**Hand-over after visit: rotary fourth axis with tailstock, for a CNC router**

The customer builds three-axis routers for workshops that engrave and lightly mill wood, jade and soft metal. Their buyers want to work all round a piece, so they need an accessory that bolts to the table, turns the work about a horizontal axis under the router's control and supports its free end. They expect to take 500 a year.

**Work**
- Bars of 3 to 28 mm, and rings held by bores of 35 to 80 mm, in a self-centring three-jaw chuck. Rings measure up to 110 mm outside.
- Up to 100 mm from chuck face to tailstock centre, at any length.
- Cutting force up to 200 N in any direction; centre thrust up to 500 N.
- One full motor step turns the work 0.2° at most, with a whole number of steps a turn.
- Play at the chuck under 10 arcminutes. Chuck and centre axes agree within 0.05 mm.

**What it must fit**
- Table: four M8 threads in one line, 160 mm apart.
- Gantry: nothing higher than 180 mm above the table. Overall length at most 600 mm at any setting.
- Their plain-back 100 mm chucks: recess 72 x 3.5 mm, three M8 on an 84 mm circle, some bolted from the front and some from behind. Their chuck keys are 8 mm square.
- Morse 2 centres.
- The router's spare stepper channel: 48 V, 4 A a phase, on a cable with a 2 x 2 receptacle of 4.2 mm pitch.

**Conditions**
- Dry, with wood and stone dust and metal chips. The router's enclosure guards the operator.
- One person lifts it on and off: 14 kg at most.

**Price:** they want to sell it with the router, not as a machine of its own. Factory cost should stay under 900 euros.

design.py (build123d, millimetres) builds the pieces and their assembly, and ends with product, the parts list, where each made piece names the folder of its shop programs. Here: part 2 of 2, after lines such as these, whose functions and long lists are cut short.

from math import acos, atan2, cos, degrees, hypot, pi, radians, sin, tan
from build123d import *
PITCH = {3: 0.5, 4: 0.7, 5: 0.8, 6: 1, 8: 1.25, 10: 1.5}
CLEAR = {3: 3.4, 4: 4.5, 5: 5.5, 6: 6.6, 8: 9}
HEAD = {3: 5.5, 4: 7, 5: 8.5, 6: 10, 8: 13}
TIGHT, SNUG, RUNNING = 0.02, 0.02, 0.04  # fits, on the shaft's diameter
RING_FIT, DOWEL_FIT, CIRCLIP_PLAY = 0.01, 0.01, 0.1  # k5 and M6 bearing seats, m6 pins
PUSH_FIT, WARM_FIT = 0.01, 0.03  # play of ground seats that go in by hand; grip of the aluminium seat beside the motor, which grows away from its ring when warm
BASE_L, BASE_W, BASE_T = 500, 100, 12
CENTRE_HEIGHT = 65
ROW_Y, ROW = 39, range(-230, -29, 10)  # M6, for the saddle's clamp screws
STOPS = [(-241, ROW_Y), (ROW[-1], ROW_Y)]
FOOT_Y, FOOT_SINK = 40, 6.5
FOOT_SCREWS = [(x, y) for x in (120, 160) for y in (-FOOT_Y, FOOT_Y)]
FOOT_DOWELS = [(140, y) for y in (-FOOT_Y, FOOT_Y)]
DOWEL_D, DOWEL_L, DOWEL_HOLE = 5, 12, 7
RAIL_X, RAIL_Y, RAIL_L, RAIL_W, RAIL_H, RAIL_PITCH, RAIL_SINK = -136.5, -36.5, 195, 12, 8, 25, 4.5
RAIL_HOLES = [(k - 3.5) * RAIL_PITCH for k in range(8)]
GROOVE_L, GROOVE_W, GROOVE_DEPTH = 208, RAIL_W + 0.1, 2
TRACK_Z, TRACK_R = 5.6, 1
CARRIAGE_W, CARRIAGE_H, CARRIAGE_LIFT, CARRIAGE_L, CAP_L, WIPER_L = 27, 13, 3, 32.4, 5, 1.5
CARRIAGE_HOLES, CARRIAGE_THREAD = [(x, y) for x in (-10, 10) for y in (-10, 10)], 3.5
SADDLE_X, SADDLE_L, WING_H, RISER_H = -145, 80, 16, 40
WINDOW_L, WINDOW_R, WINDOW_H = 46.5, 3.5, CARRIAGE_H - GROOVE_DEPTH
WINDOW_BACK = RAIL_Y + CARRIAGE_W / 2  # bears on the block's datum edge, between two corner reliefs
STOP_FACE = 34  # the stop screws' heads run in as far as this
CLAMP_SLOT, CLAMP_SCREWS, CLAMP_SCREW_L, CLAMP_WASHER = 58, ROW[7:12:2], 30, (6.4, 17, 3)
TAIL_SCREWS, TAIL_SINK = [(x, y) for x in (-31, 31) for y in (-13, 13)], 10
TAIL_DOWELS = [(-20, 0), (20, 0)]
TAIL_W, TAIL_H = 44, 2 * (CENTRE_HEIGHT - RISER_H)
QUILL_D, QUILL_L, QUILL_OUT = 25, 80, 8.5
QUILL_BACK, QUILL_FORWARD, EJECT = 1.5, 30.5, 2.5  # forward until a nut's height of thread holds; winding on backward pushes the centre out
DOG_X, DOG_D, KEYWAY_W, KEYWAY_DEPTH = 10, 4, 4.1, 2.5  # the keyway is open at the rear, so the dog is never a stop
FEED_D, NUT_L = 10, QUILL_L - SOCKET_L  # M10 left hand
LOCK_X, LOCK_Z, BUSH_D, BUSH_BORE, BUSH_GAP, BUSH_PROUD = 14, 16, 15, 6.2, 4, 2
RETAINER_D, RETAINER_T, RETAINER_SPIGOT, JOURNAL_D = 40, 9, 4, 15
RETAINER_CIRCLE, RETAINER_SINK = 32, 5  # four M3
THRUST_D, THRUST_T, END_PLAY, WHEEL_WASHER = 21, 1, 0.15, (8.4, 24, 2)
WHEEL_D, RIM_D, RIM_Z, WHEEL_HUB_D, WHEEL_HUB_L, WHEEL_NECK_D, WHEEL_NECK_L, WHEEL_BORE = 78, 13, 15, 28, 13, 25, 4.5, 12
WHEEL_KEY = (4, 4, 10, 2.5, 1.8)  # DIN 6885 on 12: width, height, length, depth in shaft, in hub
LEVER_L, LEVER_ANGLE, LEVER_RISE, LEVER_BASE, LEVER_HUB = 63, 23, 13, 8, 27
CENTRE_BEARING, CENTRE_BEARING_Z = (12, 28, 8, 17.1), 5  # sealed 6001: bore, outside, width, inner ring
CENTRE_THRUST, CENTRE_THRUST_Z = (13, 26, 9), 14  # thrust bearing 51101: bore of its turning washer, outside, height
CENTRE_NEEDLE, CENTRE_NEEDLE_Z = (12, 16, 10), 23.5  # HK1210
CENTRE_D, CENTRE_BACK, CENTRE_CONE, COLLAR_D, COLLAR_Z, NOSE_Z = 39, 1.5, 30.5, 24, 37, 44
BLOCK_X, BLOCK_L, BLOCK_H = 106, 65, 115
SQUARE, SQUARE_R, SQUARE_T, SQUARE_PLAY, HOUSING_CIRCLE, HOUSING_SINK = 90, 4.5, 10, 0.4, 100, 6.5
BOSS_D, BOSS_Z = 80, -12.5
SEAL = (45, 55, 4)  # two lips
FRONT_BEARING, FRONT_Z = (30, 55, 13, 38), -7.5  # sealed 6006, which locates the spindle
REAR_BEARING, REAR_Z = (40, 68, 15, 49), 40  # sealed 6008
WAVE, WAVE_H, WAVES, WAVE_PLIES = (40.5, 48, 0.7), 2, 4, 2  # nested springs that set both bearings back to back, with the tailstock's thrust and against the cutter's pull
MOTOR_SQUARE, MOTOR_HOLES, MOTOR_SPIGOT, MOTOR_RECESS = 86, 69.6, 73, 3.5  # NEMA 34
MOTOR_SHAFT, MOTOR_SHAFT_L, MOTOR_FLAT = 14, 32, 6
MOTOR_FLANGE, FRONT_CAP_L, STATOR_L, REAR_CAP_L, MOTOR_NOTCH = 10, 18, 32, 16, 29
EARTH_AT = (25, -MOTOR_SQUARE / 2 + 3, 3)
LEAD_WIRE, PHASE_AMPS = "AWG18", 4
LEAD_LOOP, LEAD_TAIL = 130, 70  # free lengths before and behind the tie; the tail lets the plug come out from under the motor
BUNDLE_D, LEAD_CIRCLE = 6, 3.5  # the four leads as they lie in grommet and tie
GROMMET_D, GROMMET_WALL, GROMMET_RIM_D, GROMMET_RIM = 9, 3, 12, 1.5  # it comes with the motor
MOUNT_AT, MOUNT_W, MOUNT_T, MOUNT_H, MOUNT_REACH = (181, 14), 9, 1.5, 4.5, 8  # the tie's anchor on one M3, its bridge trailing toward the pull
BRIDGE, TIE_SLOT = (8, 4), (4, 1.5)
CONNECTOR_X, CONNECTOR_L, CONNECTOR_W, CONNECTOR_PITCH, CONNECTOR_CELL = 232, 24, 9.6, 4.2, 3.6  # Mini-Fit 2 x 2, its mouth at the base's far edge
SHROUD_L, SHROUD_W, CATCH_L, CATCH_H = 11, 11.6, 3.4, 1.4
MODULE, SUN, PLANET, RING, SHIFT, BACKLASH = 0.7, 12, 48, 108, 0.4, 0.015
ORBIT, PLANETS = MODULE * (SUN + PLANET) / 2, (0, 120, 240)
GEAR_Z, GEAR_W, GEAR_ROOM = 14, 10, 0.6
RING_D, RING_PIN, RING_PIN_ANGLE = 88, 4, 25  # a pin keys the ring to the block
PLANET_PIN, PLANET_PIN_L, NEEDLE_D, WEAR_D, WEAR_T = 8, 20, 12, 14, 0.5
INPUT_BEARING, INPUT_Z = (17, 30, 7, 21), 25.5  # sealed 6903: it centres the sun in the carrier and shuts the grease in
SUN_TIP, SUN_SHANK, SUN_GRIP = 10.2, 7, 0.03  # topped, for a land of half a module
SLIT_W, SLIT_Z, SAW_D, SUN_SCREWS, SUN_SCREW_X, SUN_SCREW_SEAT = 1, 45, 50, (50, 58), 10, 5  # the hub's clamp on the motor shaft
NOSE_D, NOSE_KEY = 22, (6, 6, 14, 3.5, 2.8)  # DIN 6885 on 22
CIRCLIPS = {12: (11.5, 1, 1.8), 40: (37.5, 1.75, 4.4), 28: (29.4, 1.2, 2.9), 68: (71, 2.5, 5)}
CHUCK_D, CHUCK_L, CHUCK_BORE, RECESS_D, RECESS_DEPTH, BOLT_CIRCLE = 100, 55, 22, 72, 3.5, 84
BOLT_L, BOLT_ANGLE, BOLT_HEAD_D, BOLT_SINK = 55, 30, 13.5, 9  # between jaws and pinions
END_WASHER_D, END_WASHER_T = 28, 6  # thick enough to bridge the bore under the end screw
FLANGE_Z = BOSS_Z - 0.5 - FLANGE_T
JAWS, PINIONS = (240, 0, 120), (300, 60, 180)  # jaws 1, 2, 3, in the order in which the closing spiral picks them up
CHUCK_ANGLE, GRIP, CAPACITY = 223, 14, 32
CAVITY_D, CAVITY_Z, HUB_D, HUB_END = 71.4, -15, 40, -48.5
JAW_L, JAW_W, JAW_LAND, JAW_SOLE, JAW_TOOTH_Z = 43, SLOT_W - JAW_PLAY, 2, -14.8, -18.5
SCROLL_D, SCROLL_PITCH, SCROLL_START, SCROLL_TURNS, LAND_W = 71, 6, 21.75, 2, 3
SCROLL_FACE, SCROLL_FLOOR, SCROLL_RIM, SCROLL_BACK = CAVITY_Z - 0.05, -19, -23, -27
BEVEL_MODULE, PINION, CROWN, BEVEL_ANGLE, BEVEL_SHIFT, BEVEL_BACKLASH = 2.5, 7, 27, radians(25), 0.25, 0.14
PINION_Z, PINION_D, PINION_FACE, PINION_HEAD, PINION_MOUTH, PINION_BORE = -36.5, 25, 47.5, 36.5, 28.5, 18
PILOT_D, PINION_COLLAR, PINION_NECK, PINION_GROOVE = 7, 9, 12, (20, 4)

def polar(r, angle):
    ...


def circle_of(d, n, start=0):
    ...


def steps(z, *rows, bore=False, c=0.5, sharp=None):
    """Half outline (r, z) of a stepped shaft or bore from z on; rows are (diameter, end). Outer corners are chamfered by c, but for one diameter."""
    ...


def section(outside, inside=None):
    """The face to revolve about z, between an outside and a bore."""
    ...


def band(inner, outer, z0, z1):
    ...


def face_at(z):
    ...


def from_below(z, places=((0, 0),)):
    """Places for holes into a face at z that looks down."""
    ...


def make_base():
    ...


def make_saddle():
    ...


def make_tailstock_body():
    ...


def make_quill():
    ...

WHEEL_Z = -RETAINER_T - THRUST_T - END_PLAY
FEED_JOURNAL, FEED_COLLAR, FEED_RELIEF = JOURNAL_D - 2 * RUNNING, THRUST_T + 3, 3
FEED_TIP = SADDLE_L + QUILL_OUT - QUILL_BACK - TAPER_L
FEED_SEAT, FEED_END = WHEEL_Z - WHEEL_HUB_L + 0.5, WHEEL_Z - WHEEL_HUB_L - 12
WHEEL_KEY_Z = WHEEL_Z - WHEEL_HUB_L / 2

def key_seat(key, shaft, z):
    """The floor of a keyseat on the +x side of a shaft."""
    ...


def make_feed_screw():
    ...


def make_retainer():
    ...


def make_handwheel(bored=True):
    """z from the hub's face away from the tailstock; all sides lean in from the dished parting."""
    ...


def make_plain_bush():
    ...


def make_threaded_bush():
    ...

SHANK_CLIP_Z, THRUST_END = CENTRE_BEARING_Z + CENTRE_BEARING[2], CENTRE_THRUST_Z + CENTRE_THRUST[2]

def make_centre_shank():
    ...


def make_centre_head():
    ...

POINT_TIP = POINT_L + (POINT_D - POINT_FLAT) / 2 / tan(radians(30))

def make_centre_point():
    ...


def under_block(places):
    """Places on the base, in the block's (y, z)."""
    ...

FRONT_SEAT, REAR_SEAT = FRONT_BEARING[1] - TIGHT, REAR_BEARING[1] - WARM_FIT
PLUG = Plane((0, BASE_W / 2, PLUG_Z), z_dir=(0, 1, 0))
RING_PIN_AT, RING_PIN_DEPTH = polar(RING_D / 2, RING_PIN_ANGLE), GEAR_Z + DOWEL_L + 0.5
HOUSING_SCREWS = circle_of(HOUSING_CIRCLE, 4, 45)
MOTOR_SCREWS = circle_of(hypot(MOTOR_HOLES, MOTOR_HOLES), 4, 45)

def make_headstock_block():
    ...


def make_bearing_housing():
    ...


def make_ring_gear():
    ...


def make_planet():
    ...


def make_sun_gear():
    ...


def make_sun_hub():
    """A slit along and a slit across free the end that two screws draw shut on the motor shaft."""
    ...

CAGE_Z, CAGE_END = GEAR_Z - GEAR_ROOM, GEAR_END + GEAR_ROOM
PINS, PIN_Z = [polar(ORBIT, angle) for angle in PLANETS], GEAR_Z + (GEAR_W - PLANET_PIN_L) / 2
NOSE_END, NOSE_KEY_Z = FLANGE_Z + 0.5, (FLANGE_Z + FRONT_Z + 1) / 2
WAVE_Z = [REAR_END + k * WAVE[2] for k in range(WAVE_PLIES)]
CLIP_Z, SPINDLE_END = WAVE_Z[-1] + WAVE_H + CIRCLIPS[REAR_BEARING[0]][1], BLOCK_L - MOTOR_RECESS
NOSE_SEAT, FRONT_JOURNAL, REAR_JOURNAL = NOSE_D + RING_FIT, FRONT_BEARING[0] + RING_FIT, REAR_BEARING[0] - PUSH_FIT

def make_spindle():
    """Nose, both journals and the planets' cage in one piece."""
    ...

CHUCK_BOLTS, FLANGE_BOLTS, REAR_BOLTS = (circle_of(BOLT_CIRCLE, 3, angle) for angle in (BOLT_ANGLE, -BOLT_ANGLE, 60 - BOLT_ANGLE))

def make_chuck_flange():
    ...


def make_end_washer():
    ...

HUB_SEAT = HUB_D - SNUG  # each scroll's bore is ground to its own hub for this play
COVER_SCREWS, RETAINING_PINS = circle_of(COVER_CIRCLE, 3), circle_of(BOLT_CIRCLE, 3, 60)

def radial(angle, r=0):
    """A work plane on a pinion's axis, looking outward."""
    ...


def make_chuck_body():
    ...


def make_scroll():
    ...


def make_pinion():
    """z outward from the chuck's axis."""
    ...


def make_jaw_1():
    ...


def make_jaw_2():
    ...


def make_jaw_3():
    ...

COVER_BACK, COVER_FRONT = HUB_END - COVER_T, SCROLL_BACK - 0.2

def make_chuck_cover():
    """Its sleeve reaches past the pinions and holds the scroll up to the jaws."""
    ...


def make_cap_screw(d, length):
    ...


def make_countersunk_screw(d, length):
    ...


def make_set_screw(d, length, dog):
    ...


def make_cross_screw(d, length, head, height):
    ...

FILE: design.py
def make_lock_nut():
    with BuildPart() as nut:
        with BuildSketch():
            RegularPolygon(13 / 2, 6, major_radius=False)
        extrude(amount=6.5)
        Cylinder(6.2, 9, align=(Align.CENTER, Align.CENTER, Align.MIN))
        Hole(4)
    return nut.part


def make_washer(bore, outside, thickness):
    with BuildPart() as washer:
        revolve(band(bore, outside, 0, thickness), Axis.Z)
    return washer.part


def make_dowel(d, length, fit=DOWEL_FIT):
    with BuildPart() as dowel:
        revolve(section(steps(0, (d + fit, length), c=d / 10)), Axis.Z)
    return dowel.part


def make_key(key, shaft):
    with BuildPart() as part:
        extrude(key_seat(key, shaft, 0), key[1])
    return part.part


def make_inner_ring(bore, outside, width, split):
    with BuildPart() as ring:
        revolve(section([(split / 2, 0), (split / 2, width)], steps(0, (bore, width), bore=True, c=0.3)), Axis.Z)
    return ring.part


def make_outer_ring(bore, outside, width, split):
    with BuildPart() as ring:
        revolve(section(steps(0, (outside, width), c=0.3), [(split / 2 + 0.03, 0), (split / 2 + 0.03, width)]), Axis.Z)
    return ring.part


def make_circlip(seat):
    d, thickness, width = CIRCLIPS[seat]
    with BuildPart() as clip:
        revolve(band(*sorted((d, d + 2 * width * (1 if seat > d else -1))), 0, thickness), Axis.Z, 335)
    return clip.part


def make_lip_seal():
    shaft, outside, width = SEAL
    lips = [(shaft / 2 + r, z) for r, z in ((-0.2, 0.9), (0.8, 1.7), (-0.2, 2.6), (1, width - 0.5), (2, 1.2))]
    with BuildPart() as seal:
        revolve(section([(shaft / 2 + 1, 0), (outside / 2 + 0.1, 0), (outside / 2 + 0.1, width), (outside / 2 - 1.2, width)], lips + [(outside / 2 - 1.2, 1.2)]), Axis.Z)
    return seal.part


def make_wave_spring():
    bore, outside, thickness = WAVE
    with BuildPart() as spring:
        for wave in range(WAVES):
            for k in range(7):
                angle, z = (wave + k / 6) * 360 / WAVES, (WAVE_H + (WAVE_H - thickness) * cos(k * pi / 3)) / 2
                with BuildSketch(Plane((*polar((bore + outside) / 4, angle), z), x_dir=polar(1, angle), z_dir=polar(1, angle + 90))):
                    Rectangle((outside - bore) / 2, thickness)
            loft(ruled=True)
    return spring.part


def rail_section(play):
    with BuildSketch(Plane.YZ) as rail:
        Rectangle(RAIL_W + 2 * play, RAIL_H + play, align=(Align.CENTER, Align.MIN))
        with Locations((-RAIL_W / 2, TRACK_Z), (RAIL_W / 2, TRACK_Z)):
            Circle(TRACK_R - play, mode=Mode.SUBTRACT)
    return rail.sketch


def make_rail():
    with BuildPart() as rail:
        extrude(rail_section(0), RAIL_L / 2, both=True)
        with Locations([(x, 0, RAIL_H) for x in RAIL_HOLES]):
            CounterBoreHole(3.5 / 2, 3, RAIL_SINK)
    return rail.part


def carriage_slice(length, inset):
    with BuildPart() as part:
        with Locations((0, 0, CARRIAGE_LIFT)):
            Box(length, CARRIAGE_W - 2 * inset, CARRIAGE_H - CARRIAGE_LIFT - inset, align=(Align.CENTER, Align.CENTER, Align.MIN))
        extrude(rail_section(0.03), length, both=True, mode=Mode.SUBTRACT)
    return part.part


def make_carriage():
    with BuildPart() as carriage:
        add(carriage_slice(CARRIAGE_L, 0))
        with Locations([(0, way * CARRIAGE_W / 2, CARRIAGE_LIFT) for way in (-1, 1)]):
            Box(CARRIAGE_L, 1, 9, mode=Mode.SUBTRACT)
        with Locations(face_at(CARRIAGE_H)), Locations(CARRIAGE_HOLES):
            Hole(3 / 2, CARRIAGE_THREAD)
    return carriage.part


def motor_slice(length):
    """The motor's square, its corners notched for the mounting screws."""
    with BuildPart() as part:
        with BuildSketch() as outline:
            Rectangle(MOTOR_SQUARE, 2 * MOTOR_NOTCH)
            Rectangle(2 * MOTOR_NOTCH, MOTOR_SQUARE)
            fillet([v for v in outline.vertices() if max(abs(v.X), abs(v.Y)) < MOTOR_NOTCH + 1], 7)
            fillet([v for v in outline.vertices() if max(abs(v.X), abs(v.Y)) > MOTOR_SQUARE / 2 - 1], 3.5)
        extrude(amount=length)
    return part.part


def make_motor_front():
    with BuildPart() as cap:
        add(motor_slice(FRONT_CAP_L))
        with BuildSketch():
            RectangleRounded(MOTOR_SQUARE, MOTOR_SQUARE, 4)
        extrude(amount=MOTOR_FLANGE)
        Cylinder(MOTOR_SPIGOT / 2, 1.6, align=(Align.CENTER, Align.CENTER, Align.MAX))
        Hole(MOTOR_SHAFT / 2 + 0.03)
        with Locations(MOTOR_SCREWS):
            Hole(6.5 / 2)
        with Locations(Plane(EARTH_AT, x_dir=(1, 0, 0), z_dir=(0, -1, 0))):
            Box(10, 7, 3, align=(Align.CENTER, Align.CENTER, Align.MIN), mode=Mode.SUBTRACT)
            Hole(3 / 2, 7)
    return cap.part


def make_motor_stator():
    with BuildPart() as stator:
        add(motor_slice(STATOR_L))
        with BuildSketch(), PolarLocations(MOTOR_SQUARE / 2, 4), GridLocations(0, 30, 1, 2):
            Circle(0.6)
        extrude(amount=STATOR_L, mode=Mode.SUBTRACT)
        Hole(MOTOR_SHAFT / 2 + 0.03)
    return stator.part


LEAD_EXIT = Plane((MOTOR_SQUARE / 2, 0, REAR_CAP_L / 2), x_dir=(0, 0, 1), z_dir=(1, 0, 0))


def make_motor_rear():
    with BuildPart() as cap:
        add(motor_slice(REAR_CAP_L))
        fillet(cap.edges().group_by(Axis.Z)[-1], 1.5)
        with Locations(from_below(0)):
            Hole(MOTOR_SHAFT / 2 + 0.03, 10)
        with Locations(LEAD_EXIT):
            Hole(GROMMET_D / 2, GROMMET_WALL)
    return cap.part


def make_motor_grommet():
    with BuildPart() as grommet:
        revolve(section(steps(-GROMMET_WALL, (GROMMET_D, 0), (GROMMET_RIM_D, GROMMET_RIM)), steps(-GROMMET_WALL, (BUNDLE_D, GROMMET_RIM), bore=True)), Axis.Z)
    return grommet.part


def make_motor_shaft():
    with BuildPart() as shaft:
        revolve(section(steps(-MOTOR_SHAFT_L, (MOTOR_SHAFT - 0.01, FRONT_CAP_L + STATOR_L + 9.9))), Axis.Z)
        with Locations((MOTOR_FLAT, 0, -MOTOR_SHAFT_L)):
            Box(2, MOTOR_SHAFT, 25, align=(Align.MIN, Align.CENTER, Align.MIN), mode=Mode.SUBTRACT)
    return shaft.part


def make_tie_mount():
    """Origin under the screw. The leads lie along x on the bridge, and the tie passes under it."""
    with BuildPart() as mount:
        with BuildSketch(), Locations((MOUNT_REACH / 2, 0)):
            RectangleRounded(MOUNT_REACH + MOUNT_W, MOUNT_W, 2)
        extrude(amount=MOUNT_T)
        with BuildSketch(Plane.XZ) as bridge, Locations((MOUNT_REACH, MOUNT_T)):
            Rectangle(BRIDGE[0], MOUNT_H - MOUNT_T, align=(Align.CENTER, Align.MIN))
            fillet(bridge.vertices().group_by(Axis.Y)[-1], 1)
            Rectangle(*TIE_SLOT, align=(Align.CENTER, Align.MIN), mode=Mode.SUBTRACT)
        extrude(amount=BRIDGE[1] / 2, both=True)
        Hole(CLEAR[3] / 2)
    return mount.part


def make_motor_plug():
    """z from where the leads go in to the mouth; the mate's latch rides up the catch. The pins aren't drawn"""
    with BuildPart() as plug:
        Box(CONNECTOR_W, CONNECTOR_W, CONNECTOR_L, align=(Align.CENTER, Align.CENTER, Align.MIN))
        with Locations(face_at(CONNECTOR_L)):
            Box(SHROUD_W, SHROUD_W, SHROUD_L, align=(Align.CENTER, Align.CENTER, Align.MAX))
        with BuildSketch(face_at(CONNECTOR_L)), GridLocations(CONNECTOR_PITCH, CONNECTOR_PITCH, 2, 2):
            Rectangle(CONNECTOR_CELL, CONNECTOR_CELL)
        extrude(amount=1 - SHROUD_L, mode=Mode.SUBTRACT)
        with BuildSketch(Plane.YZ), Locations((SHROUD_W / 2, CONNECTOR_L - 1)):
            Polygon((0, 0), (0, -CATCH_L), (CATCH_H, -CATCH_L), align=None)
        extrude(amount=CATCH_L / 2, both=True)
    return plug.part


def make_lever_stud():
    with BuildPart() as stud:
        revolve(section([(3, -40), (3, 0), (6.5, 0), (6.5, LEVER_BASE)]), Axis.Z)
    return stud.part


def make_lever_handle():
    slope = tan(radians(LEVER_RISE))
    with BuildPart() as handle:
        revolve(section([(8.3, LEVER_BASE), (8.3, LEVER_BASE + 6), (7.2, LEVER_HUB)]), Axis.Z)
        for x, width, height in ((0, 13, 10), (LEVER_L, 7.5, 5)):
            with BuildSketch(Plane.YZ.offset(x)), Locations((0, LEVER_HUB - 2 + x * slope)):
                RectangleRounded(width, height, 1.5, align=(Align.CENTER, Align.MAX))
        loft()
        with BuildSketch(Plane((LEVER_L - 11, 0, LEVER_HUB - 2 + (LEVER_L - 11) * slope), x_dir=(1, 0, slope), z_dir=(-slope, 0, 1))), GridLocations(0, 2.6, 1, 2):
            SlotOverall(14, 1.3)
        extrude(amount=-0.6, mode=Mode.SUBTRACT)
        with Locations(face_at(LEVER_HUB + 1)):
            CounterBoreHole(2, 5, 1, 11)
    return handle.part


if __name__ == "__main__":
    AXIS_Z = BASE_T + CENTRE_HEIGHT
    flip = Rot(180, 0, 0)
    rail = Pos(RAIL_X, RAIL_Y, BASE_T - GROOVE_DEPTH)
    carriage = Pos(SADDLE_X, RAIL_Y, BASE_T - GROOVE_DEPTH)
    saddle = Pos(SADDLE_X, 0, BASE_T)
    tail = Pos(SADDLE_X, 0, AXIS_Z)
    feed = tail * Pos(-SADDLE_L / 2, 0, 0) * Rot(0, 90, 0)
    wheel = feed * Rot(0, 0, -110)
    quill = tail * Pos(SADDLE_L / 2 + QUILL_OUT, 0, 0) * Rot(0, 90, 0)
    lock = tail * Pos(LOCK_X, 0, LOCK_Z) * Rot(90, 0, 0)
    lever = lock * Pos(0, 0, TAIL_W / 2 + BUSH_PROUD) * Rot(0, 0, 180 + LEVER_ANGLE)
    head = Pos(BLOCK_X, 0, AXIS_Z) * Rot(0, 90, 0)
    motor = head * Pos(0, 0, BLOCK_L)
    rear_cap = motor * Pos(0, 0, FRONT_CAP_L + STATOR_L)
    grommet = rear_cap * LEAD_EXIT.location
    tie_mount = Pos(*MOUNT_AT, BASE_T)
    connector = Pos(CONNECTOR_X, BASE_W / 2 - CONNECTOR_L, BASE_T + SHROUD_W / 2) * Rot(-90, 0, 180)
    spindle = head * Rot(0, 0, CHUCK_ANGLE)
    chuck = spindle * Pos(0, 0, FLANGE_Z - CHUCK_L) * flip
    sun = head * Rot(0, 0, CHUCK_ANGLE * (1 + RING / SUN) + 180 / SUN)
    planets = [spindle * Pos(*p, GEAR_Z) * Rot(0, 0, -CHUCK_ANGLE * RING / PLANET) for p in PINS]
    jaws = [chuck * Rot(0, 0, angle) * Pos(GRIP / 2, 0, 0) for angle in JAWS]
    centre_bearing, thrust, washer_t = quill * Pos(0, 0, CENTRE_BEARING_Z), quill * Pos(0, 0, CENTRE_THRUST_Z), CENTRE_THRUST[2] / 2
    m3x10, m6x16, dowel = make_cap_screw(3, 10), make_cap_screw(6, 16), make_dowel(DOWEL_D, DOWEL_L)
    planet, pinion, pan_screw = make_planet(), make_pinion(), make_cross_screw(3, 6, 5.6, 2.4)

    assembly = Compound(children=[
        make_base(),  # Base-1
        rail * make_rail(),  # Rail-1
        *[rail * Pos(x, 0, RAIL_H - RAIL_SINK) * m3x10 for x in RAIL_HOLES],  # Rail screw
        *[Pos(*p, BASE_T) * make_cap_screw(6, 10) for p in STOPS],  # Stop screw
        carriage * make_carriage(),  # Carriage-1
        *[carriage * Pos(way * (CARRIAGE_L + CAP_L) / 2, 0, 0) * carriage_slice(CAP_L, 0.3) for way in (-1, 1)],  # Carriage cap
        *[carriage * Pos(way * (CARRIAGE_L / 2 + CAP_L + WIPER_L / 2), 0, 0) * carriage_slice(WIPER_L, 0.5) for way in (-1, 1)],  # Carriage wiper
        saddle * make_saddle(),  # Saddle-1
        *[saddle * Pos(x, RAIL_Y + y, WING_H) * make_cap_screw(3, 8) for x, y in CARRIAGE_HOLES],  # Carriage screw
        *[Pos(x, ROW_Y, BASE_T + WING_H) * make_washer(*CLAMP_WASHER) for x in CLAMP_SCREWS],  # Clamp washer
        *[Pos(x, ROW_Y, BASE_T + WING_H + CLAMP_WASHER[2]) * make_cap_screw(6, CLAMP_SCREW_L) for x in CLAMP_SCREWS],  # Clamp screw
        tail * make_tailstock_body(),  # Tailstock body-1
        *[saddle * Pos(*p, RISER_H - DOWEL_L / 2) * dowel for p in TAIL_DOWELS],  # Tailstock dowel
        *[saddle * Pos(*p, TAIL_SINK) * flip * make_cap_screw(5, 40) for p in TAIL_SCREWS],  # Tailstock screw
        quill * make_quill(),  # Quill-1
        tail * Pos(DOG_X, 0, KEYWAY_DEPTH - 0.2 - QUILL_D / 2 - 12) * flip * make_set_screw(6, 12, DOG_D),  # Quill key screw-1
        wheel * make_feed_screw(),  # Feed screw-1
        feed * make_retainer(),  # Retainer-1
        *[feed * Pos(*p, RETAINER_SINK - RETAINER_T) * flip * m3x10 for p in circle_of(RETAINER_CIRCLE, 4)],  # Retainer screw
        feed * make_washer(JOURNAL_D + 0.1, THRUST_D, THRUST_T),  # Thrust washer-1
        wheel * Pos(0, 0, WHEEL_Z) * make_washer(WHEEL_BORE + 0.1, WHEEL_WASHER[1], THRUST_T),  # Shoulder washer-1
        wheel * Pos(0, 0, WHEEL_KEY_Z) * make_key(WHEEL_KEY, WHEEL_BORE),  # Wheel key-1
        wheel * Pos(0, 0, WHEEL_Z) * flip * make_handwheel(),  # Handwheel-1
        wheel * Pos(0, 0, WHEEL_Z - WHEEL_HUB_L) * flip * make_washer(*WHEEL_WASHER),  # Wheel washer-1
        wheel * Pos(0, 0, WHEEL_Z - WHEEL_HUB_L - WHEEL_WASHER[2]) * flip * make_lock_nut(),  # Wheel nut-1
        lock * make_plain_bush(),  # Plain bush-1
        lock * Rot(0, 180, 0) * make_threaded_bush(),  # Threaded bush-1
        lever * make_lever_stud(),  # Lever stud-1
        lever * make_lever_handle(),  # Lever handle-1
        lever * Pos(0, 0, LEVER_HUB) * make_cross_screw(4, 10, 9.5, 3.5),  # Lever screw-1
        quill * make_centre_shank(),  # Centre shank-1
        centre_bearing * make_inner_ring(*CENTRE_BEARING),  # Centre bearing inner-1
        centre_bearing * make_outer_ring(*CENTRE_BEARING),  # Centre bearing outer-1
        quill * Pos(0, 0, SHANK_CLIP_Z) * make_circlip(CENTRE_BEARING[0]),  # Shank circlip-1
        thrust * make_washer(CENTRE_BEARING[0], CENTRE_THRUST[1], washer_t),  # Thrust bearing inner-1
        thrust * Pos(0, 0, washer_t) * make_washer(*CENTRE_THRUST[:2], washer_t),  # Thrust bearing outer-1
        quill * Pos(0, 0, CENTRE_NEEDLE_Z) * make_washer(*CENTRE_NEEDLE),  # Centre needle bearing-1
        centre_bearing * flip * make_circlip(CENTRE_BEARING[1]),  # Head circlip-1
        quill * make_centre_head(),  # Centre head-1
        quill * Pos(0, 0, NOSE_Z) * make_centre_point(),  # Centre point-1
        head * make_headstock_block(),  # Headstock block-1
        *[Pos(*p, BASE_T - DOWEL_L / 2) * dowel for p in FOOT_DOWELS],  # Headstock dowel
        *[Pos(*p, FOOT_SINK) * flip * m6x16 for p in FOOT_SCREWS],  # Headstock screw
        head * PLUG.location * make_cap_screw(6, 10),  # Grease plug-1
        head * make_bearing_housing(),  # Bearing housing-1
        *[head * Pos(*p, HOUSING_SINK) * flip * m6x16 for p in HOUSING_SCREWS],  # Housing screw
        head * Pos(0, 0, BOSS_Z) * make_lip_seal(),  # Lip seal-1
        head * Pos(0, 0, FRONT_Z) * make_inner_ring(*FRONT_BEARING),  # Front bearing inner-1
        head * Pos(0, 0, FRONT_Z) * make_outer_ring(*FRONT_BEARING),  # Front bearing outer-1
        head * Pos(0, 0, REAR_Z) * make_inner_ring(*REAR_BEARING),  # Rear bearing inner-1
        head * Pos(0, 0, REAR_Z) * make_outer_ring(*REAR_BEARING),  # Rear bearing outer-1
        head * Pos(0, 0, REAR_Z) * flip * make_circlip(REAR_BEARING[1]),  # Block circlip-1
        *[head * Pos(0, 0, z) * make_wave_spring() for z in WAVE_Z],  # Wave spring
        head * Pos(0, 0, CLIP_Z) * flip * make_circlip(REAR_BEARING[0]),  # Carrier circlip-1
        head * Pos(0, 0, GEAR_Z) * make_ring_gear(),  # Ring gear-1
        head * Pos(*RING_PIN_AT, RING_PIN_DEPTH - DOWEL_L) * make_dowel(RING_PIN, DOWEL_L, fit=0),  # Ring key pin-1
        spindle * make_spindle(),  # Spindle-1
        *[spindle * Pos(*p, PIN_Z) * make_dowel(PLANET_PIN, PLANET_PIN_L) for p in PINS],  # Planet pin
        *[spindle * Pos(*p, z) * make_washer(PLANET_PIN + 0.1, WEAR_D, WEAR_T) for z in (CAGE_Z, CAGE_END - WEAR_T) for p in PINS],  # Wear washer
        *[place * planet for place in planets],  # Planet
        *[place * make_washer(PLANET_PIN + DOWEL_FIT + PUSH_FIT, NEEDLE_D, GEAR_W) for place in planets],  # Needle bearing
        head * Pos(0, 0, INPUT_Z) * make_inner_ring(*INPUT_BEARING),  # Input bearing inner-1
        head * Pos(0, 0, INPUT_Z) * make_outer_ring(*INPUT_BEARING),  # Input bearing outer-1
        sun * make_sun_gear(),  # Sun gear-1
        sun * make_sun_hub(),  # Sun hub-1
        *[sun * Pos(SUN_SCREW_X, -SUN_SCREW_SEAT, z) * Rot(90, 0, 0) * make_cap_screw(3, 12) for z in SUN_SCREWS],  # Sun hub screw
        sun * Pos(0, 0, BLOCK_L) * make_motor_shaft(),  # Motor shaft-1
        motor * make_motor_front(),  # Motor front cap-1
        motor * Pos(0, 0, FRONT_CAP_L) * make_motor_stator(),  # Motor stator-1
        rear_cap * make_motor_rear(),  # Motor rear cap-1
        grommet * make_motor_grommet(),  # Motor grommet-1
        motor * Pos(EARTH_AT) * Rot(90, 0, 0) * pan_screw,  # Earth screw-1
        *[motor * Pos(*p, MOTOR_FLANGE) * make_cap_screw(6, 20) for p in MOTOR_SCREWS],  # Motor screw
        tie_mount * make_tie_mount(),  # Tie mount-1
        tie_mount * Pos(0, 0, MOUNT_T) * pan_screw,  # Tie mount screw-1
        connector * make_motor_plug(),  # Motor plug-1
        spindle * Pos(0, 0, NOSE_KEY_Z) * make_key(NOSE_KEY, NOSE_D),  # Spindle key-1
        spindle * make_chuck_flange(),  # Chuck flange-1
        spindle * Pos(0, 0, FLANGE_Z) * flip * make_end_washer(),  # End washer-1

        spindle * Pos(0, 0, FLANGE_Z - END_WASHER_T) * flip * make_cap_screw(8, 20),  # End screw-1
        *[chuck * Pos(*p, -BOLT_SINK) * make_cap_screw(8, BOLT_L) for p in CHUCK_BOLTS],  # Chuck bolt
        chuck * make_chuck_body(),  # Chuck body-1
        chuck * make_scroll(),  # Scroll-1
        *[chuck * radial(angle).location * pinion for angle in PINIONS],  # Pinion
        *[chuck * Pos(*p, PINION_Z - PINION_GROOVE[0] / 2 - 0.2 - 8) * flip * make_set_screw(5, 8, 3.5) for p in RETAINING_PINS],  # Pinion pin
        chuck * make_chuck_cover(),  # Chuck cover-1
        *[chuck * Pos(*p, COVER_BACK + 0.04) * flip * make_countersunk_screw(3, 8) for p in COVER_SCREWS],  # Cover screw
        jaws[0] * make_jaw_1(),  # Jaw 1-1
        jaws[1] * make_jaw_2(),  # Jaw 2-1
        jaws[2] * make_jaw_3(),  # Jaw 3-1
    ])

    def copies(piece, count):
        return [f"{piece}-{k + 1}" for k in range(count)]

    def made(name, material, finish, **more):
        return {name: {"folder": name.lower().replace(" ", "_"), "material": material, "finish": finish, **more}}

    def thread(male, d, z0, z1):
        return {"male": male, "d": d, "pitch": PITCH[d], "from": [0, 0, z0], "to": [0, 0, z1]}

    def joint(name, kind, on, place, **more):
        return {"name": name, "type": kind, "on": on, "moves": name, "at": list(place.position), "axis": list(Plane(place).z_dir), **more}

    def put(names, way, travel, **more):
        return {"put": names.split(", ") if isinstance(names, str) else names, "from": list(way), "travel": travel, **more}

    def group(name, first, *then):
        return {"group": name, "steps": [{"put": first.split(", ")}, *then]}

    def fit(d, z, band, **more):
        return {"at": [0, d / 2, z], "size": band, **more}

    def placed(pin_holes, zone=0.02):
        return [{"at": list(p), "position": zone} for p in pin_holes]

    def level(*point):
        return {"at": list(point), "place": 0.025}

    def outward(place):
        return Plane(place).x_dir

    UP, DOWN, LEFT, RIGHT, NEAR, FAR = (0, 0, 1), (0, 0, -1), (-1, 0, 0), (1, 0, 0), (0, -1, 0), (0, 1, 0)
    ALUMINIUM, CASE_STEEL, ALLOY_STEEL, C45 = "aluminium 6061-T6", "case-hardening steel 16MnCr5", "alloy steel 42CrMo4", "steel C45"
    MOTOR = "stepper motor NEMA 34, 86 x 66, 1.8 deg, 3.5 Nm, 4 A, 48 V, four leads"  # its torque at rest; at cutting speeds it gives 2.7
    CARRIAGE, LEVER = "miniature linear guide block MGN12H", "adjustable clamping lever M6 x 40, 63 long"
    BLACK = "blackened steel"
    pinions = [chuck * radial(angle).location for angle in PINIONS]
    JAW_RATE, KEY_RATIO, FEED_RATE = SCROLL_PITCH / 360, PINION / CROWN, PITCH[FEED_D] / 360
    JAW_SHUT, JAW_OPEN = JAW_LAND / 2 * tan(radians(30)) - GRIP / 2, (CAPACITY - GRIP) / 2
    SADDLE_BACK = STOPS[0][0] + HEAD[6] / 2 + STOP_FACE - SADDLE_X
    SADDLE_FORWARD = STOPS[1][0] - HEAD[6] / 2 - STOP_FACE - SADDLE_X
    CLAMP_OUT = 360 * (CENTRE_HEIGHT + WHEEL_D / 2) / PITCH[6]
    UNCLAMPED = {f"clamp {k + 1}": CLAMP_OUT for k in range(3)}

    def under_motor(*points):
        """Places from the middle of the headstock's rear foot edge."""
        return [[BLOCK_X + BLOCK_L + x, y, BASE_T + z] for x, y, z in points]

    # The motor's leads in the order of the plug's pins: net, colour, angle in the grommet, and the way of the loop
    LEADS = [("A+", "red", -45, under_motor((60, -6, 10), (48, -22, 8), (27, -16, 3), (5, -11, 15), (4, 11, 13))),
             ("A-", "green", 135, under_motor((53, -9, 9), (36, -28, 7), (15, -36, 2), (3, -18, 3), (6, 2, 5))),
             ("B+", "yellow", -135, under_motor((54, -9, 6), (38, -25, 2), (18, -26, 2), (3, -12, 7), (3, 12, 8))),
             ("B-", "blue", 45, under_motor((56, -10, 10), (37, -25, 10), (11, -33, 5), (3, -19, 7), (5, 3, 10)))]
    TAIL_WAY = under_motor((35, 6, 6), (49, 1, 3), (60, 11, 4))  # clear of the table screw

    product = {
        "name": "CNC fourth-axis rotary unit with tailstock",
        "yearly": 500,
        "pieces": {
            **made("Base", ALUMINIUM, "aluminium"), **made("Saddle", ALUMINIUM, "aluminium"),
            **made("Tailstock body", ALUMINIUM, "aluminium"), **made("Headstock block", ALUMINIUM, "aluminium"),
            **made("Bearing housing", ALUMINIUM, "aluminium"), **made("Retainer", ALUMINIUM, "aluminium"),
            **made("Handwheel", "aluminium A356", "aluminium"),
            **made("Quill", C45, "polished steel", threads=[thread(False, FEED_D, -QUILL_L, NUT_L - QUILL_L)]),
            **made("Feed screw", C45, BLACK, threads=[thread(True, FEED_D, FEED_COLLAR + FEED_RELIEF, FEED_TIP), thread(True, 8, FEED_END, FEED_SEAT - 2)]),
            **made("Plain bush", "brass C360", "brass"), **made("Threaded bush", "brass C360", "brass"),
            **made("Centre shank", CASE_STEEL, "steel"), **made("Centre head", ALLOY_STEEL, "steel"), **made("Centre point", "tool steel O1", "steel"),
            **made("Ring gear", ALLOY_STEEL, "steel"), **made("Sun gear", CASE_STEEL, "steel"), **made("Sun hub", ALLOY_STEEL, "steel"), **made("Planet", CASE_STEEL, "steel"),
            **made("Spindle", ALLOY_STEEL, "steel"), **made("Chuck flange", C45, "steel"), **made("End washer", ALLOY_STEEL, "steel"),
            **made("Chuck body", C45, "steel"), **made("Chuck cover", "cast iron", "steel"),
            **made("Scroll", ALLOY_STEEL, "steel"), **made("Pinion", CASE_STEEL, "steel"),
            **made("Jaw 1", CASE_STEEL, "steel"), **made("Jaw 2", CASE_STEEL, "steel"), **made("Jaw 3", CASE_STEEL, "steel"),
            "Rail": {"bought": "miniature linear rail MGN12, 195 long", "material": "bearing steel 100Cr6", "finish": "steel"},
            "Carriage": {"bought": CARRIAGE, "material": "bearing steel 100Cr6", "finish": "steel",
                         "threads": [{"male": False, "d": 3, "pitch": 0.5, "from": [*p, CARRIAGE_H], "to": [*p, CARRIAGE_H - CARRIAGE_THREAD]} for p in CARRIAGE_HOLES]},
            "Carriage cap": {"bought": CARRIAGE, "material": "acetal (POM)", "finish": "#1f6b48 plastic"},
            "Carriage wiper": {"bought": CARRIAGE, "material": "rubber NBR", "finish": "#b3261e plastic"},
            "Motor front cap": {"bought": MOTOR, "material": "aluminium A380", "finish": "aluminium", "grams": 250,
                                "threads": [{"male": False, "d": 3, "pitch": 0.5, "from": EARTH_AT, "to": Vector(EARTH_AT) + (0, 7, 0)}]},
            "Motor stator": {"bought": MOTOR, "material": "electrical steel M400-50A", "finish": "black paint", "grams": 1200},
            "Motor rear cap": {"bought": MOTOR, "material": "aluminium A380", "finish": "aluminium", "grams": 180},
            "Motor shaft": {"bought": MOTOR, "material": C45, "finish": "steel"},
            "Motor grommet": {"bought": MOTOR, "material": "rubber NBR", "finish": "black rubber"},
            "Earth screw": {"bought": "ISO7045 M3x6"}, "Tie mount screw": {"bought": "ISO7045 M3x6"},
            "Tie mount": {"bought": "screw-down cable tie anchor 17x9, M3, for ties to 3.6", "material": "PA6", "finish": "black plastic"},
            "Motor plug": {"bought": "Mini-Fit 2x2 plug housing 5559 with four male crimp pins, 9 A", "material": "PA6", "finish": "white plastic"},
            "Lever stud": {"bought": LEVER, "material": C45, "finish": BLACK, "threads": [thread(True, 6, 0, -40)]},
            "Lever handle": {"bought": LEVER, "material": "zinc", "finish": "black paint"},
            "Lever screw": {"bought": LEVER, "material": C45, "finish": "nickel"},
            **{f"{name} bearing {ring}": {"bought": f"BEARING {number}"} for ring in ("inner", "outer")  # all sealed (2RS), with C3 play for their tight seats
               for name, number in (("Front", 6006), ("Rear", 6008), ("Input", 6903), ("Centre", 6001))},
            **{f"Thrust bearing {ring}": {"bought": "thrust ball bearing 51101", "material": "bearing steel 100Cr6", "finish": "steel"} for ring in ("inner", "outer")},
            "Centre needle bearing": {"bought": "drawn cup needle bearing HK1210", "material": "bearing steel 100Cr6", "finish": "steel"},
            "Needle bearing": {"bought": "drawn cup needle bearing HK0810", "material": "bearing steel 100Cr6", "finish": "steel"},
            "Wear washer": {"bought": "hardened shim washer DIN988 8x14x0.5", "material": "spring steel", "finish": "steel"},
            "Planet pin": {"bought": "hardened pull dowel ISO8735 8x20, graded to the needles", "material": "bearing steel 100Cr6", "finish": "steel"},
            "Lip seal": {"bought": "shaft lip seal with dust lip 45x55x4", "material": "rubber NBR", "finish": "black rubber"},
            **{name: {"bought": f"bronze thrust washer {size}", "material": "phosphor bronze", "finish": "bronze"} for name, size in (("Thrust washer", "15x21x1"), ("Shoulder washer", "12x24x1"))},
            "Wave spring": {"bought": "wave spring washer 40.5x48x0.7, free height 3, 320 N at 2", "material": "spring steel", "finish": BLACK, "flexible": True},
            "Clamp washer": {"bought": "hardened washer DIN6340 6.4x17x3", "material": C45, "finish": BLACK},
            "Wheel washer": {"bought": "large washer ISO7093 8.4x24x2", "material": "mild steel S235", "finish": "zinc steel"},
            **{f"{name} circlip": {"bought": size, "material": "spring steel", "finish": BLACK, "flexible": True} for name, size in (
                ("Shank", "circlip DIN471 12x1"), ("Head", "circlip DIN472 28x1.2"), ("Carrier", "circlip DIN471 40x1.75"), ("Block", "circlip DIN472 68x2.5"))},
            "Spindle key": {"bought": "parallel key DIN6885 A 6x6x14", "material": C45, "finish": "steel"},
            "Wheel key": {"bought": "parallel key DIN6885 A 4x4x10", "material": C45, "finish": "steel"},
            **{name: {"bought": size, "material": "bolt steel 23MnB4", "finish": BLACK, "threads": [thread(True, d, 0, -length)]} for name, size, d, length in (
                ("Quill key screw", "dog point set screw ISO4028 M6x12, thread lock", 6, 9), ("Pinion pin", "dog point set screw ISO4028 M5x8, thread lock", 5, 5.5))},
            **{name: {"bought": size, "finish": BLACK} for name, size in {
                "Rail screw": "ISO4762 M3x10", "Retainer screw": "ISO4762 M3x10", "Carriage screw": "ISO4762 M3x8, thread lock", "Sun hub screw": "ISO4762 M3x12, thread lock",
                "Tailstock screw": "ISO4762 M5x40", "Stop screw": "ISO4762 M6x10", "Headstock screw": "ISO4762 M6x16", "Housing screw": "ISO4762 M6x16",
                "Motor screw": "ISO4762 M6x20, thread lock", "Clamp screw": "ISO4762 M6x30", "End screw": "ISO4762 M8x20, thread lock", "Cover screw": "ISO10642 M3x8, thread lock",
                "Chuck bolt": "ISO4762 M8x55", "Grease plug": "ISO4762 M6x10"}.items()},
            **{name: {"bought": size} for name, size in {
                "Headstock dowel": "ISO2338 5x12", "Tailstock dowel": "ISO2338 5x12", "Ring key pin": "ISO2338 4x12",
                "Wheel nut": "ISO7040 M8"}.items()},
        },
        "bodies": {
            "frame": ["Base-1"],
            "motor": ["Motor shaft-1", "Sun gear-1", "Sun hub-1", *copies("Sun hub screw", 2), "Input bearing inner-1"],
            "spindle": ["Spindle-1", *copies("Planet pin", 3), *copies("Wear washer", 6), "Input bearing outer-1", *copies("Wave spring", WAVE_PLIES), "Front bearing inner-1",
                        "Rear bearing inner-1", "Carrier circlip-1", "Spindle key-1", "Chuck flange-1", "End washer-1", "End screw-1", *copies("Chuck bolt", 3),
                        "Chuck body-1", "Chuck cover-1", *copies("Cover screw", 3), *copies("Pinion pin", 3)],
            **{f"planet {k}": [f"Planet-{k}", f"Needle bearing-{k}"] for k in (1, 2, 3)},
            "scroll": ["Scroll-1"],
            **{f"pinion {k}": [f"Pinion-{k}"] for k in (1, 2, 3)},
            **{f"jaw {k}": [f"Jaw {k}-1"] for k in (1, 2, 3)},
            "saddle": ["Saddle-1", "Carriage-1", *copies("Carriage cap", 2), *copies("Carriage wiper", 2), *copies("Carriage screw", 4), *copies("Clamp washer", 3),
                       "Tailstock body-1", *copies("Tailstock dowel", 2), *copies("Tailstock screw", 4), "Quill key screw-1", "Retainer-1",
                       *copies("Retainer screw", 4), "Thrust washer-1", "Plain bush-1"],  # this bush floats in its bore like the threaded one, so that both pinch the quill
            "bush": ["Threaded bush-1"],
            **{f"clamp {k}": [f"Clamp screw-{k}"] for k in (1, 2, 3)},
            "lever": ["Lever stud-1", "Lever handle-1", "Lever screw-1"],
            "handwheel": ["Feed screw-1", "Shoulder washer-1", "Wheel key-1", "Handwheel-1", "Wheel washer-1", "Wheel nut-1"],
            "quill": ["Quill-1", "Centre shank-1", "Centre bearing inner-1", "Shank circlip-1", "Thrust bearing inner-1"],
            "centre": ["Centre head-1", "Centre point-1", "Centre bearing outer-1", "Head circlip-1", "Thrust bearing outer-1", "Centre needle bearing-1"],
        },
        "joins": [
            *[[f"Planet pin-{k}", "Spindle-1", "press"] for k in (1, 2, 3)],
            *[[f"Needle bearing-{k}", f"Planet-{k}", "press"] for k in (1, 2, 3)],
            ["Centre bearing outer-1", "Centre head-1", "press"], ["Centre needle bearing-1", "Centre head-1", "press"],
            *[[f"Headstock dowel-{k}", "Base-1", "press"] for k in (1, 2)],
            *[[f"Tailstock dowel-{k}", "Saddle-1", "press"] for k in (1, 2)],
            ["Front bearing inner-1", "Spindle-1", "press"], ["Front bearing outer-1", "Bearing housing-1", "press"],
            ["Rear bearing outer-1", "Headstock block-1", "press"], ["Lip seal-1", "Bearing housing-1", "press"],
            ["Input bearing inner-1", "Sun hub-1", "press"], ["Sun hub-1", "Motor shaft-1", "clamp"], ["Chuck flange-1", "Spindle-1", "press"],
            ["Sun gear-1", "Sun hub-1", "press"], ["Centre point-1", "Centre head-1", "press"],
            ["Centre shank-1", "Quill-1", "press"],  # a self-holding taper, seated by hand and pushed out by the feed screw
            ["Shank circlip-1", "Centre shank-1", "snap"], ["Head circlip-1", "Centre head-1", "snap"],
            ["Carrier circlip-1", "Spindle-1", "snap"], ["Block circlip-1", "Headstock block-1", "snap"],
        ],
        "joints": [
            joint("motor", "hinge", "frame", head),
            joint("spindle", "hinge", "frame", head),
            *[joint(f"planet {k + 1}", "hinge", "spindle", place) for k, place in enumerate(planets)],
            # Any of the three pinions takes the key. Wound on past the capacity, the jaws come right out, one by one
            joint("pinion 1", "hinge", "spindle", pinions[0], range=[travel / JAW_RATE / KEY_RATIO for travel in (JAW_SHUT, JAW_OPEN)]),
            joint("scroll", "hinge", "spindle", chuck),
            *[joint(f"pinion {k + 1}", "hinge", "spindle", pinions[k]) for k in (1, 2)],
            *[joint(f"jaw {k + 1}", "slide", "spindle", place * Rot(0, 90, 0), range=[JAW_SHUT, JAW_OPEN]) for k, place in enumerate(jaws)],
            # Only the clamp screws must come out first; jaws and quill are drawn back for the last of the way to the chuck
            joint("saddle", "slide", "frame", carriage * Pos(0, 0, TRACK_Z) * Rot(0, 90, 0), range=[SADDLE_BACK, SADDLE_FORWARD],
                  after={**UNCLAMPED, "pinion 1": JAW_OPEN / JAW_RATE / KEY_RATIO, "lever": 90, "handwheel": -QUILL_BACK / FEED_RATE}, holds_by=["Clamp screw-2", "Clamp washer-2"]),
            *[joint(f"clamp {k + 1}", "screw", "frame", Pos(x, ROW_Y, BASE_T), pitch=PITCH[6], range=[0, CLAMP_OUT], comes_out=True) for k, x in enumerate(CLAMP_SCREWS)],
            joint("bush", "slide", "saddle", lock * flip, range=[0, PITCH[6] / 4], after={"lever": 90}),
            joint("lever", "screw", "bush", lever, pitch=PITCH[6], range=[0, 360 * 13], comes_out=True),  # its handle also lifts and resets on the stud
            # The working stroke: 2.5 further back pushes the centre out, 8 further forward the quill leaves its thread and draws out
            joint("handwheel", "hinge", "saddle", feed, range=[-QUILL_BACK / FEED_RATE, QUILL_FORWARD / FEED_RATE], after={"lever": 90}),
            joint("quill", "slide", "saddle", quill, range=[-QUILL_BACK, QUILL_FORWARD], comes_out=True, holds_by=["Plain bush-1", "Quill-1"]),
            joint("centre", "hinge", "quill", quill),
        ],
        "stops": [
            {"joint": "saddle", "at": SADDLE_BACK, "between": ["Saddle-1", "Stop screw-1"]},
            {"joint": "saddle", "at": SADDLE_FORWARD, "between": ["Saddle-1", "Stop screw-2"]},
            {"joint": "quill", "at": -QUILL_BACK, "between": ["Centre shank-1", "Feed screw-1"]},
            {"joint": "bush", "at": 0, "between": ["Threaded bush-1", "Quill-1"]},
            {"joint": "lever", "at": 0, "between": ["Lever stud-1", "Plain bush-1"]},
            *[{"joint": f"jaw {k}", "at": JAW_SHUT, "between": [f"Jaw {k}-1", f"Jaw {k % 3 + 1}-1"]} for k in (1, 2, 3)],
        ],
        "couples": [
            {"follows": "spindle", "drive": "motor", "ratio": SUN / (SUN + RING), "between": ["Planet-1", "Sun gear-1"], "planet": True},
            *[{"follows": f"planet {k}", "drive": "spindle", "ratio": -RING / PLANET, "between": [f"Planet-{k}", "Ring gear-1"], "planet": True} for k in (1, 2, 3)],
            {"follows": "scroll", "drive": "pinion 1", "ratio": -KEY_RATIO, "between": ["Scroll-1", "Pinion-1"]},
            *[{"follows": f"pinion {k}", "drive": "scroll", "ratio": -1 / KEY_RATIO, "between": [f"Pinion-{k}", "Scroll-1"]} for k in (2, 3)],
            *[{"follows": f"jaw {k}", "drive": "scroll", "ratio": -JAW_RATE, "between": [f"Jaw {k}-1", "Scroll-1"]} for k in (1, 2, 3)],
            {"follows": "quill", "drive": "handwheel", "ratio": FEED_RATE, "between": ["Quill-1", "Feed screw-1"], "left": True},
        ],
        # The pins are crimped on at the bench. The tie is threaded before the motor goes on and drawn tight from the far side, so that no pull reaches the windings
        "harnesses": [{
            "name": "Motor leads", "after": "Motor plug-1",
            "ends": {**{colour: {"on": "Motor rear cap-1", "by": "lead", "at": list((grommet * Pos(*polar(LEAD_CIRCLE / 2, angle), -GROMMET_WALL)).position), "out": DOWN}
                        for _, colour, angle, _ in LEADS},
                     "driver": {"on": "Motor plug-1", "drawn": "Motor plug-1", "by": "Mini-Fit 2x2", "at": list(connector.position), "out": NEAR, "row": RIGHT}},
            "holds": {"tie": {"tie": "Tie mount-1", "at": list((tie_mount * Pos(MOUNT_REACH, 0, MOUNT_H + BUNDLE_D / 2)).position), "along": RIGHT}},
            "runs": [*[[colour, LEAD_LOOP, *way, "tie"] for _, colour, _, way in LEADS], ["tie", LEAD_TAIL, *TAIL_WAY, "driver"]],
            "wires": [[net, f"{colour}.1", f"driver.{k + 1}", f"{LEAD_WIRE} {colour}", PHASE_AMPS] for k, (net, colour, _, _) in enumerate(LEADS)],
        }],
        "order": [
            group("carrier", "Spindle-1",
                  *[step for k, way in enumerate(outward(spindle * Rot(0, 0, angle)) for angle in PLANETS) for step in (
                      group(f"planet {k + 1}", f"Planet-{k + 1}", put(f"Needle bearing-{k + 1}", RIGHT, 15)), put(f"@planet {k + 1}", way, 40),
                      put(copies("Wear washer", 6)[k::3], way, 30), put(f"Planet pin-{k + 1}", LEFT, 55))],
                  put("Spindle key-1", outward(spindle), 40)),
            # Each ring is pressed by itself: the outer one into the housing, then the spindle into the inner one, which a tube backs from the front
            group("housing", "Bearing housing-1", put("Front bearing inner-1, Front bearing outer-1", LEFT, 25), put("@carrier", RIGHT, 45),
                  put("Lip seal-1", LEFT, 20)),
            group("sun", "Sun hub-1", put("Sun gear-1", LEFT, 15), put("Input bearing inner-1, Input bearing outer-1", LEFT, 25)),
            group("drive", "Motor front cap-1, Motor stator-1, Motor rear cap-1, Motor grommet-1, Motor shaft-1",
                  put("Earth screw-1", NEAR, 15), put("@sun", LEFT, 40), put(copies("Sun hub screw", 2), -Plane(sun).y_dir, 55)),
            group("chuck", "Chuck body-1", *[put(f"Jaw {k + 1}-1", outward(place), 50) for k, place in enumerate(jaws)], put("Scroll-1", RIGHT, 50),
                  *[put(f"Pinion-{k + 1}", Plane(place).z_dir, 45) for k, place in enumerate(pinions)],
                  put(copies("Pinion pin", 3), RIGHT, 15), put("Chuck cover-1", RIGHT, 35), put(copies("Cover screw", 3), RIGHT, 20)),
            # A sleeve over the shank backs the ball bearing's outer ring while the head is pressed on
            group("live centre", "Centre shank-1", put("Centre bearing inner-1, Centre bearing outer-1", RIGHT, 35), put("Shank circlip-1", RIGHT, 25),
                  put("Thrust bearing inner-1, Thrust bearing outer-1", RIGHT, 25),
                  group("head", "Centre head-1", put("Centre point-1", RIGHT, 15), put("Centre needle bearing-1", LEFT, 35)), put("@head", RIGHT, 35), put("Head circlip-1", LEFT, 50)),
            group("feed", "Feed screw-1", put("Thrust washer-1", LEFT, 45), put("Retainer-1", LEFT, 45)),
            group("tailstock", "Tailstock body-1", put("Threaded bush-1", FAR, 25), put("Plain bush-1", NEAR, 25), put("Quill-1", RIGHT, 85),
                  put("Quill key screw-1", DOWN, 20), put("@feed", LEFT, 60), put(copies("Retainer screw", 4), LEFT, 45),
                  put("Shoulder washer-1", LEFT, 30), put("Wheel key-1", outward(wheel), 30), put("Handwheel-1", LEFT, 30),
                  put("Wheel washer-1", LEFT, 25), put("Wheel nut-1", LEFT, 25),
                  put("@live centre", RIGHT, 45), group("saddle", "Saddle-1", put(copies("Tailstock dowel", 2), UP, 15)), put("@saddle", DOWN, 40),
                  put(copies("Tailstock screw", 4), DOWN, 55)),
            {"put": ["Base-1"]}, put("Rail-1", UP, 10), put(copies("Rail screw", 8), UP, 20), put(copies("Headstock dowel", 2), UP, 15),
            put("Tie mount-1", UP, 10), put("Tie mount screw-1", UP, 15), put("Headstock block-1", UP, 15), put(copies("Headstock screw", 4), DOWN, 25),
            put("Rear bearing inner-1, Rear bearing outer-1", LEFT, 60), put("Block circlip-1", LEFT, 50),
            put("Ring key pin-1", LEFT, 30), put("Ring gear-1", LEFT, 30), put("@housing", LEFT, 65), put(copies("Housing screw", 4), LEFT, 40),
            *[put(spring, RIGHT, 20) for spring in copies("Wave spring", WAVE_PLIES)], put("Carrier circlip-1", RIGHT, 20),
            put("@drive", RIGHT, 60), put(copies("Motor screw", 4), RIGHT, 80), put("Motor plug-1", RIGHT, 30), put("Grease plug-1", FAR, 15),
            put("Chuck flange-1", LEFT, 25), put("End washer-1", LEFT, 10), put("End screw-1", LEFT, 30), put("@chuck", LEFT, 25), put(copies("Chuck bolt", 3), LEFT, 80),
            put(["Carriage-1", *copies("Carriage cap", 2), *copies("Carriage wiper", 2)], LEFT, 130), put("@tailstock", UP, 30),
            put(copies("Carriage screw", 4), UP, 12), put("Lever stud-1, Lever handle-1, Lever screw-1", NEAR, 65),
            put(copies("Clamp washer", 3), UP, 10), put(copies("Clamp screw", 3), UP, 35), put(copies("Stop screw", 2), UP, 15),
        ],
        "show": [
            {"move": {"pinion 1": 900}, "seconds": 1}, {"move": {"pinion 1": 0}, "seconds": 1},
            {"move": {"lever": 90}, "seconds": 0.4}, {"move": {"handwheel": 4320}, "seconds": 1.4}, {"move": {"lever": 0}, "seconds": 0.4},
            {"move": {"motor": 3600, "centre": 360}, "seconds": 3, "steady": True},
        ],
        "tolerances": {name: {"features": features} for name, features in {
            "Base": placed([(*p, BASE_T / 2) for p in FOOT_DOWELS], 0.035) + [level(RAIL_X, RAIL_Y, BASE_T - GROOVE_DEPTH), level(RAIL_X, RAIL_Y + RAIL_W / 2, BASE_T - 1)],
            "Headstock block": placed([(CENTRE_HEIGHT - 3, *p) for p in under_block(FOOT_DOWELS)]) + [
                fit(RING_D, GEAR_Z + 5, "H7", position=0.04), fit(REAR_SEAT, REAR_Z + 7, "JS6", position=0.04)],
            "Saddle": placed([(*p, RISER_H - 3) for p in TAIL_DOWELS]) + [level(0, 0, RISER_H), level(0, RAIL_Y, WINDOW_H), level(0, WINDOW_BACK, WINDOW_H - 2)],
            "Tailstock body": placed([(*p, 3 - TAIL_H / 2) for p in TAIL_DOWELS]) + [{"at": [0, QUILL_D / 2, 0], "size": "H7", "position": 0.04}],
            "Spindle": placed([(*p, CAGE_Z - 2) for p in PINS]) + [fit(INPUT_BEARING[1], INPUT_Z + 3, "H6", position=0.01)] + [
                fit(d, z, band, position=0.01) for d, z, band in ((NOSE_SEAT, NOSE_KEY_Z, "js5"), (FRONT_JOURNAL, 0, "h5"), (REAR_JOURNAL, REAR_Z + 7, "js5"))],
            "Bearing housing": [fit(RING_D - SNUG, SQUARE_T + 2, "h7"), fit(FRONT_SEAT, 0, "JS6")],
            "Chuck flange": [fit(NOSE_D, NOSE_KEY_Z, "JS5"), fit(RECESS_D - SNUG, FLANGE_Z - 1, "js6", position=0.01)],
            "Sun hub": [fit(MOTOR_SHAFT, SUN_SCREWS[0] + 4, "H7"), fit(SUN_SHANK, INPUT_Z + 3, "H6")], "Sun gear": [fit(SUN_SHANK + SUN_GRIP, INPUT_Z + 3, "h5")],
            "Chuck body": [fit(HUB_SEAT, SCROLL_RIM, "js7")], "Scroll": [fit(HUB_D, SCROLL_RIM, "H5")],
            "Retainer": [fit(QUILL_D - SNUG, 2, "h7")], "Feed screw": [fit(WHEEL_BORE - SNUG, WHEEL_KEY_Z, "h7")],
        }.items()},
        # Scroll, pinions and the centre's bearings are smeared with the same grease
        "fills": [{"in": "Headstock block-1", "of": "lithium EP grease NLGI 1", "litres": 0.02}],
        "mounted": ["Base-1"], "stands": False,
        "spec": {
            "size": [BASE_L, None, BASE_T + BLOCK_H], "grams": 12000, "volts": 48, "watts": 60,
            "mates": [["Headstock block-1", "NEMA 34 mount", list(motor.position), RIGHT], ["Chuck flange-1", "back plate 100"], ["Chuck body-1", "plain chuck 100"],
                      ["Quill-1", "MT2 socket"], ["Rail-1", "mini rail 12"], ["Spindle-1", "keyed shaft 22"], ["Chuck flange-1", "keyed hub 22"]],
            "work": [{"drive": "motor", "by": "motor", "out": "spindle", "travel": 36, "newtons": 25000, "rated": 2700},
                     {"drive": "handwheel", "by": "hand", "out": "quill", "travel": QUILL_BACK + QUILL_FORWARD, "newtons": 500}],
            "loads": [{"joint": "spindle", "newton_metres": 25}, {"joint": "lever", "newtons": 80}, {"joint": "pinion 1", "newton_metres": 30}, {"joint": "handwheel", "newton_metres": 6},
                      {"on": "Centre point-1", "newtons": 500, "way": LEFT, "at": list((quill * Pos(0, 0, NOSE_Z + POINT_TIP - 4)).position)},
                      {"on": "Centre point-1", "newtons": 200, "way": FAR, "at": list((quill * Pos(0, 0, NOSE_Z + POINT_TIP - 4)).position)},
                      {"on": "Chuck body-1", "newtons": 200, "way": DOWN, "at": list(chuck.position)}],
        },
    }
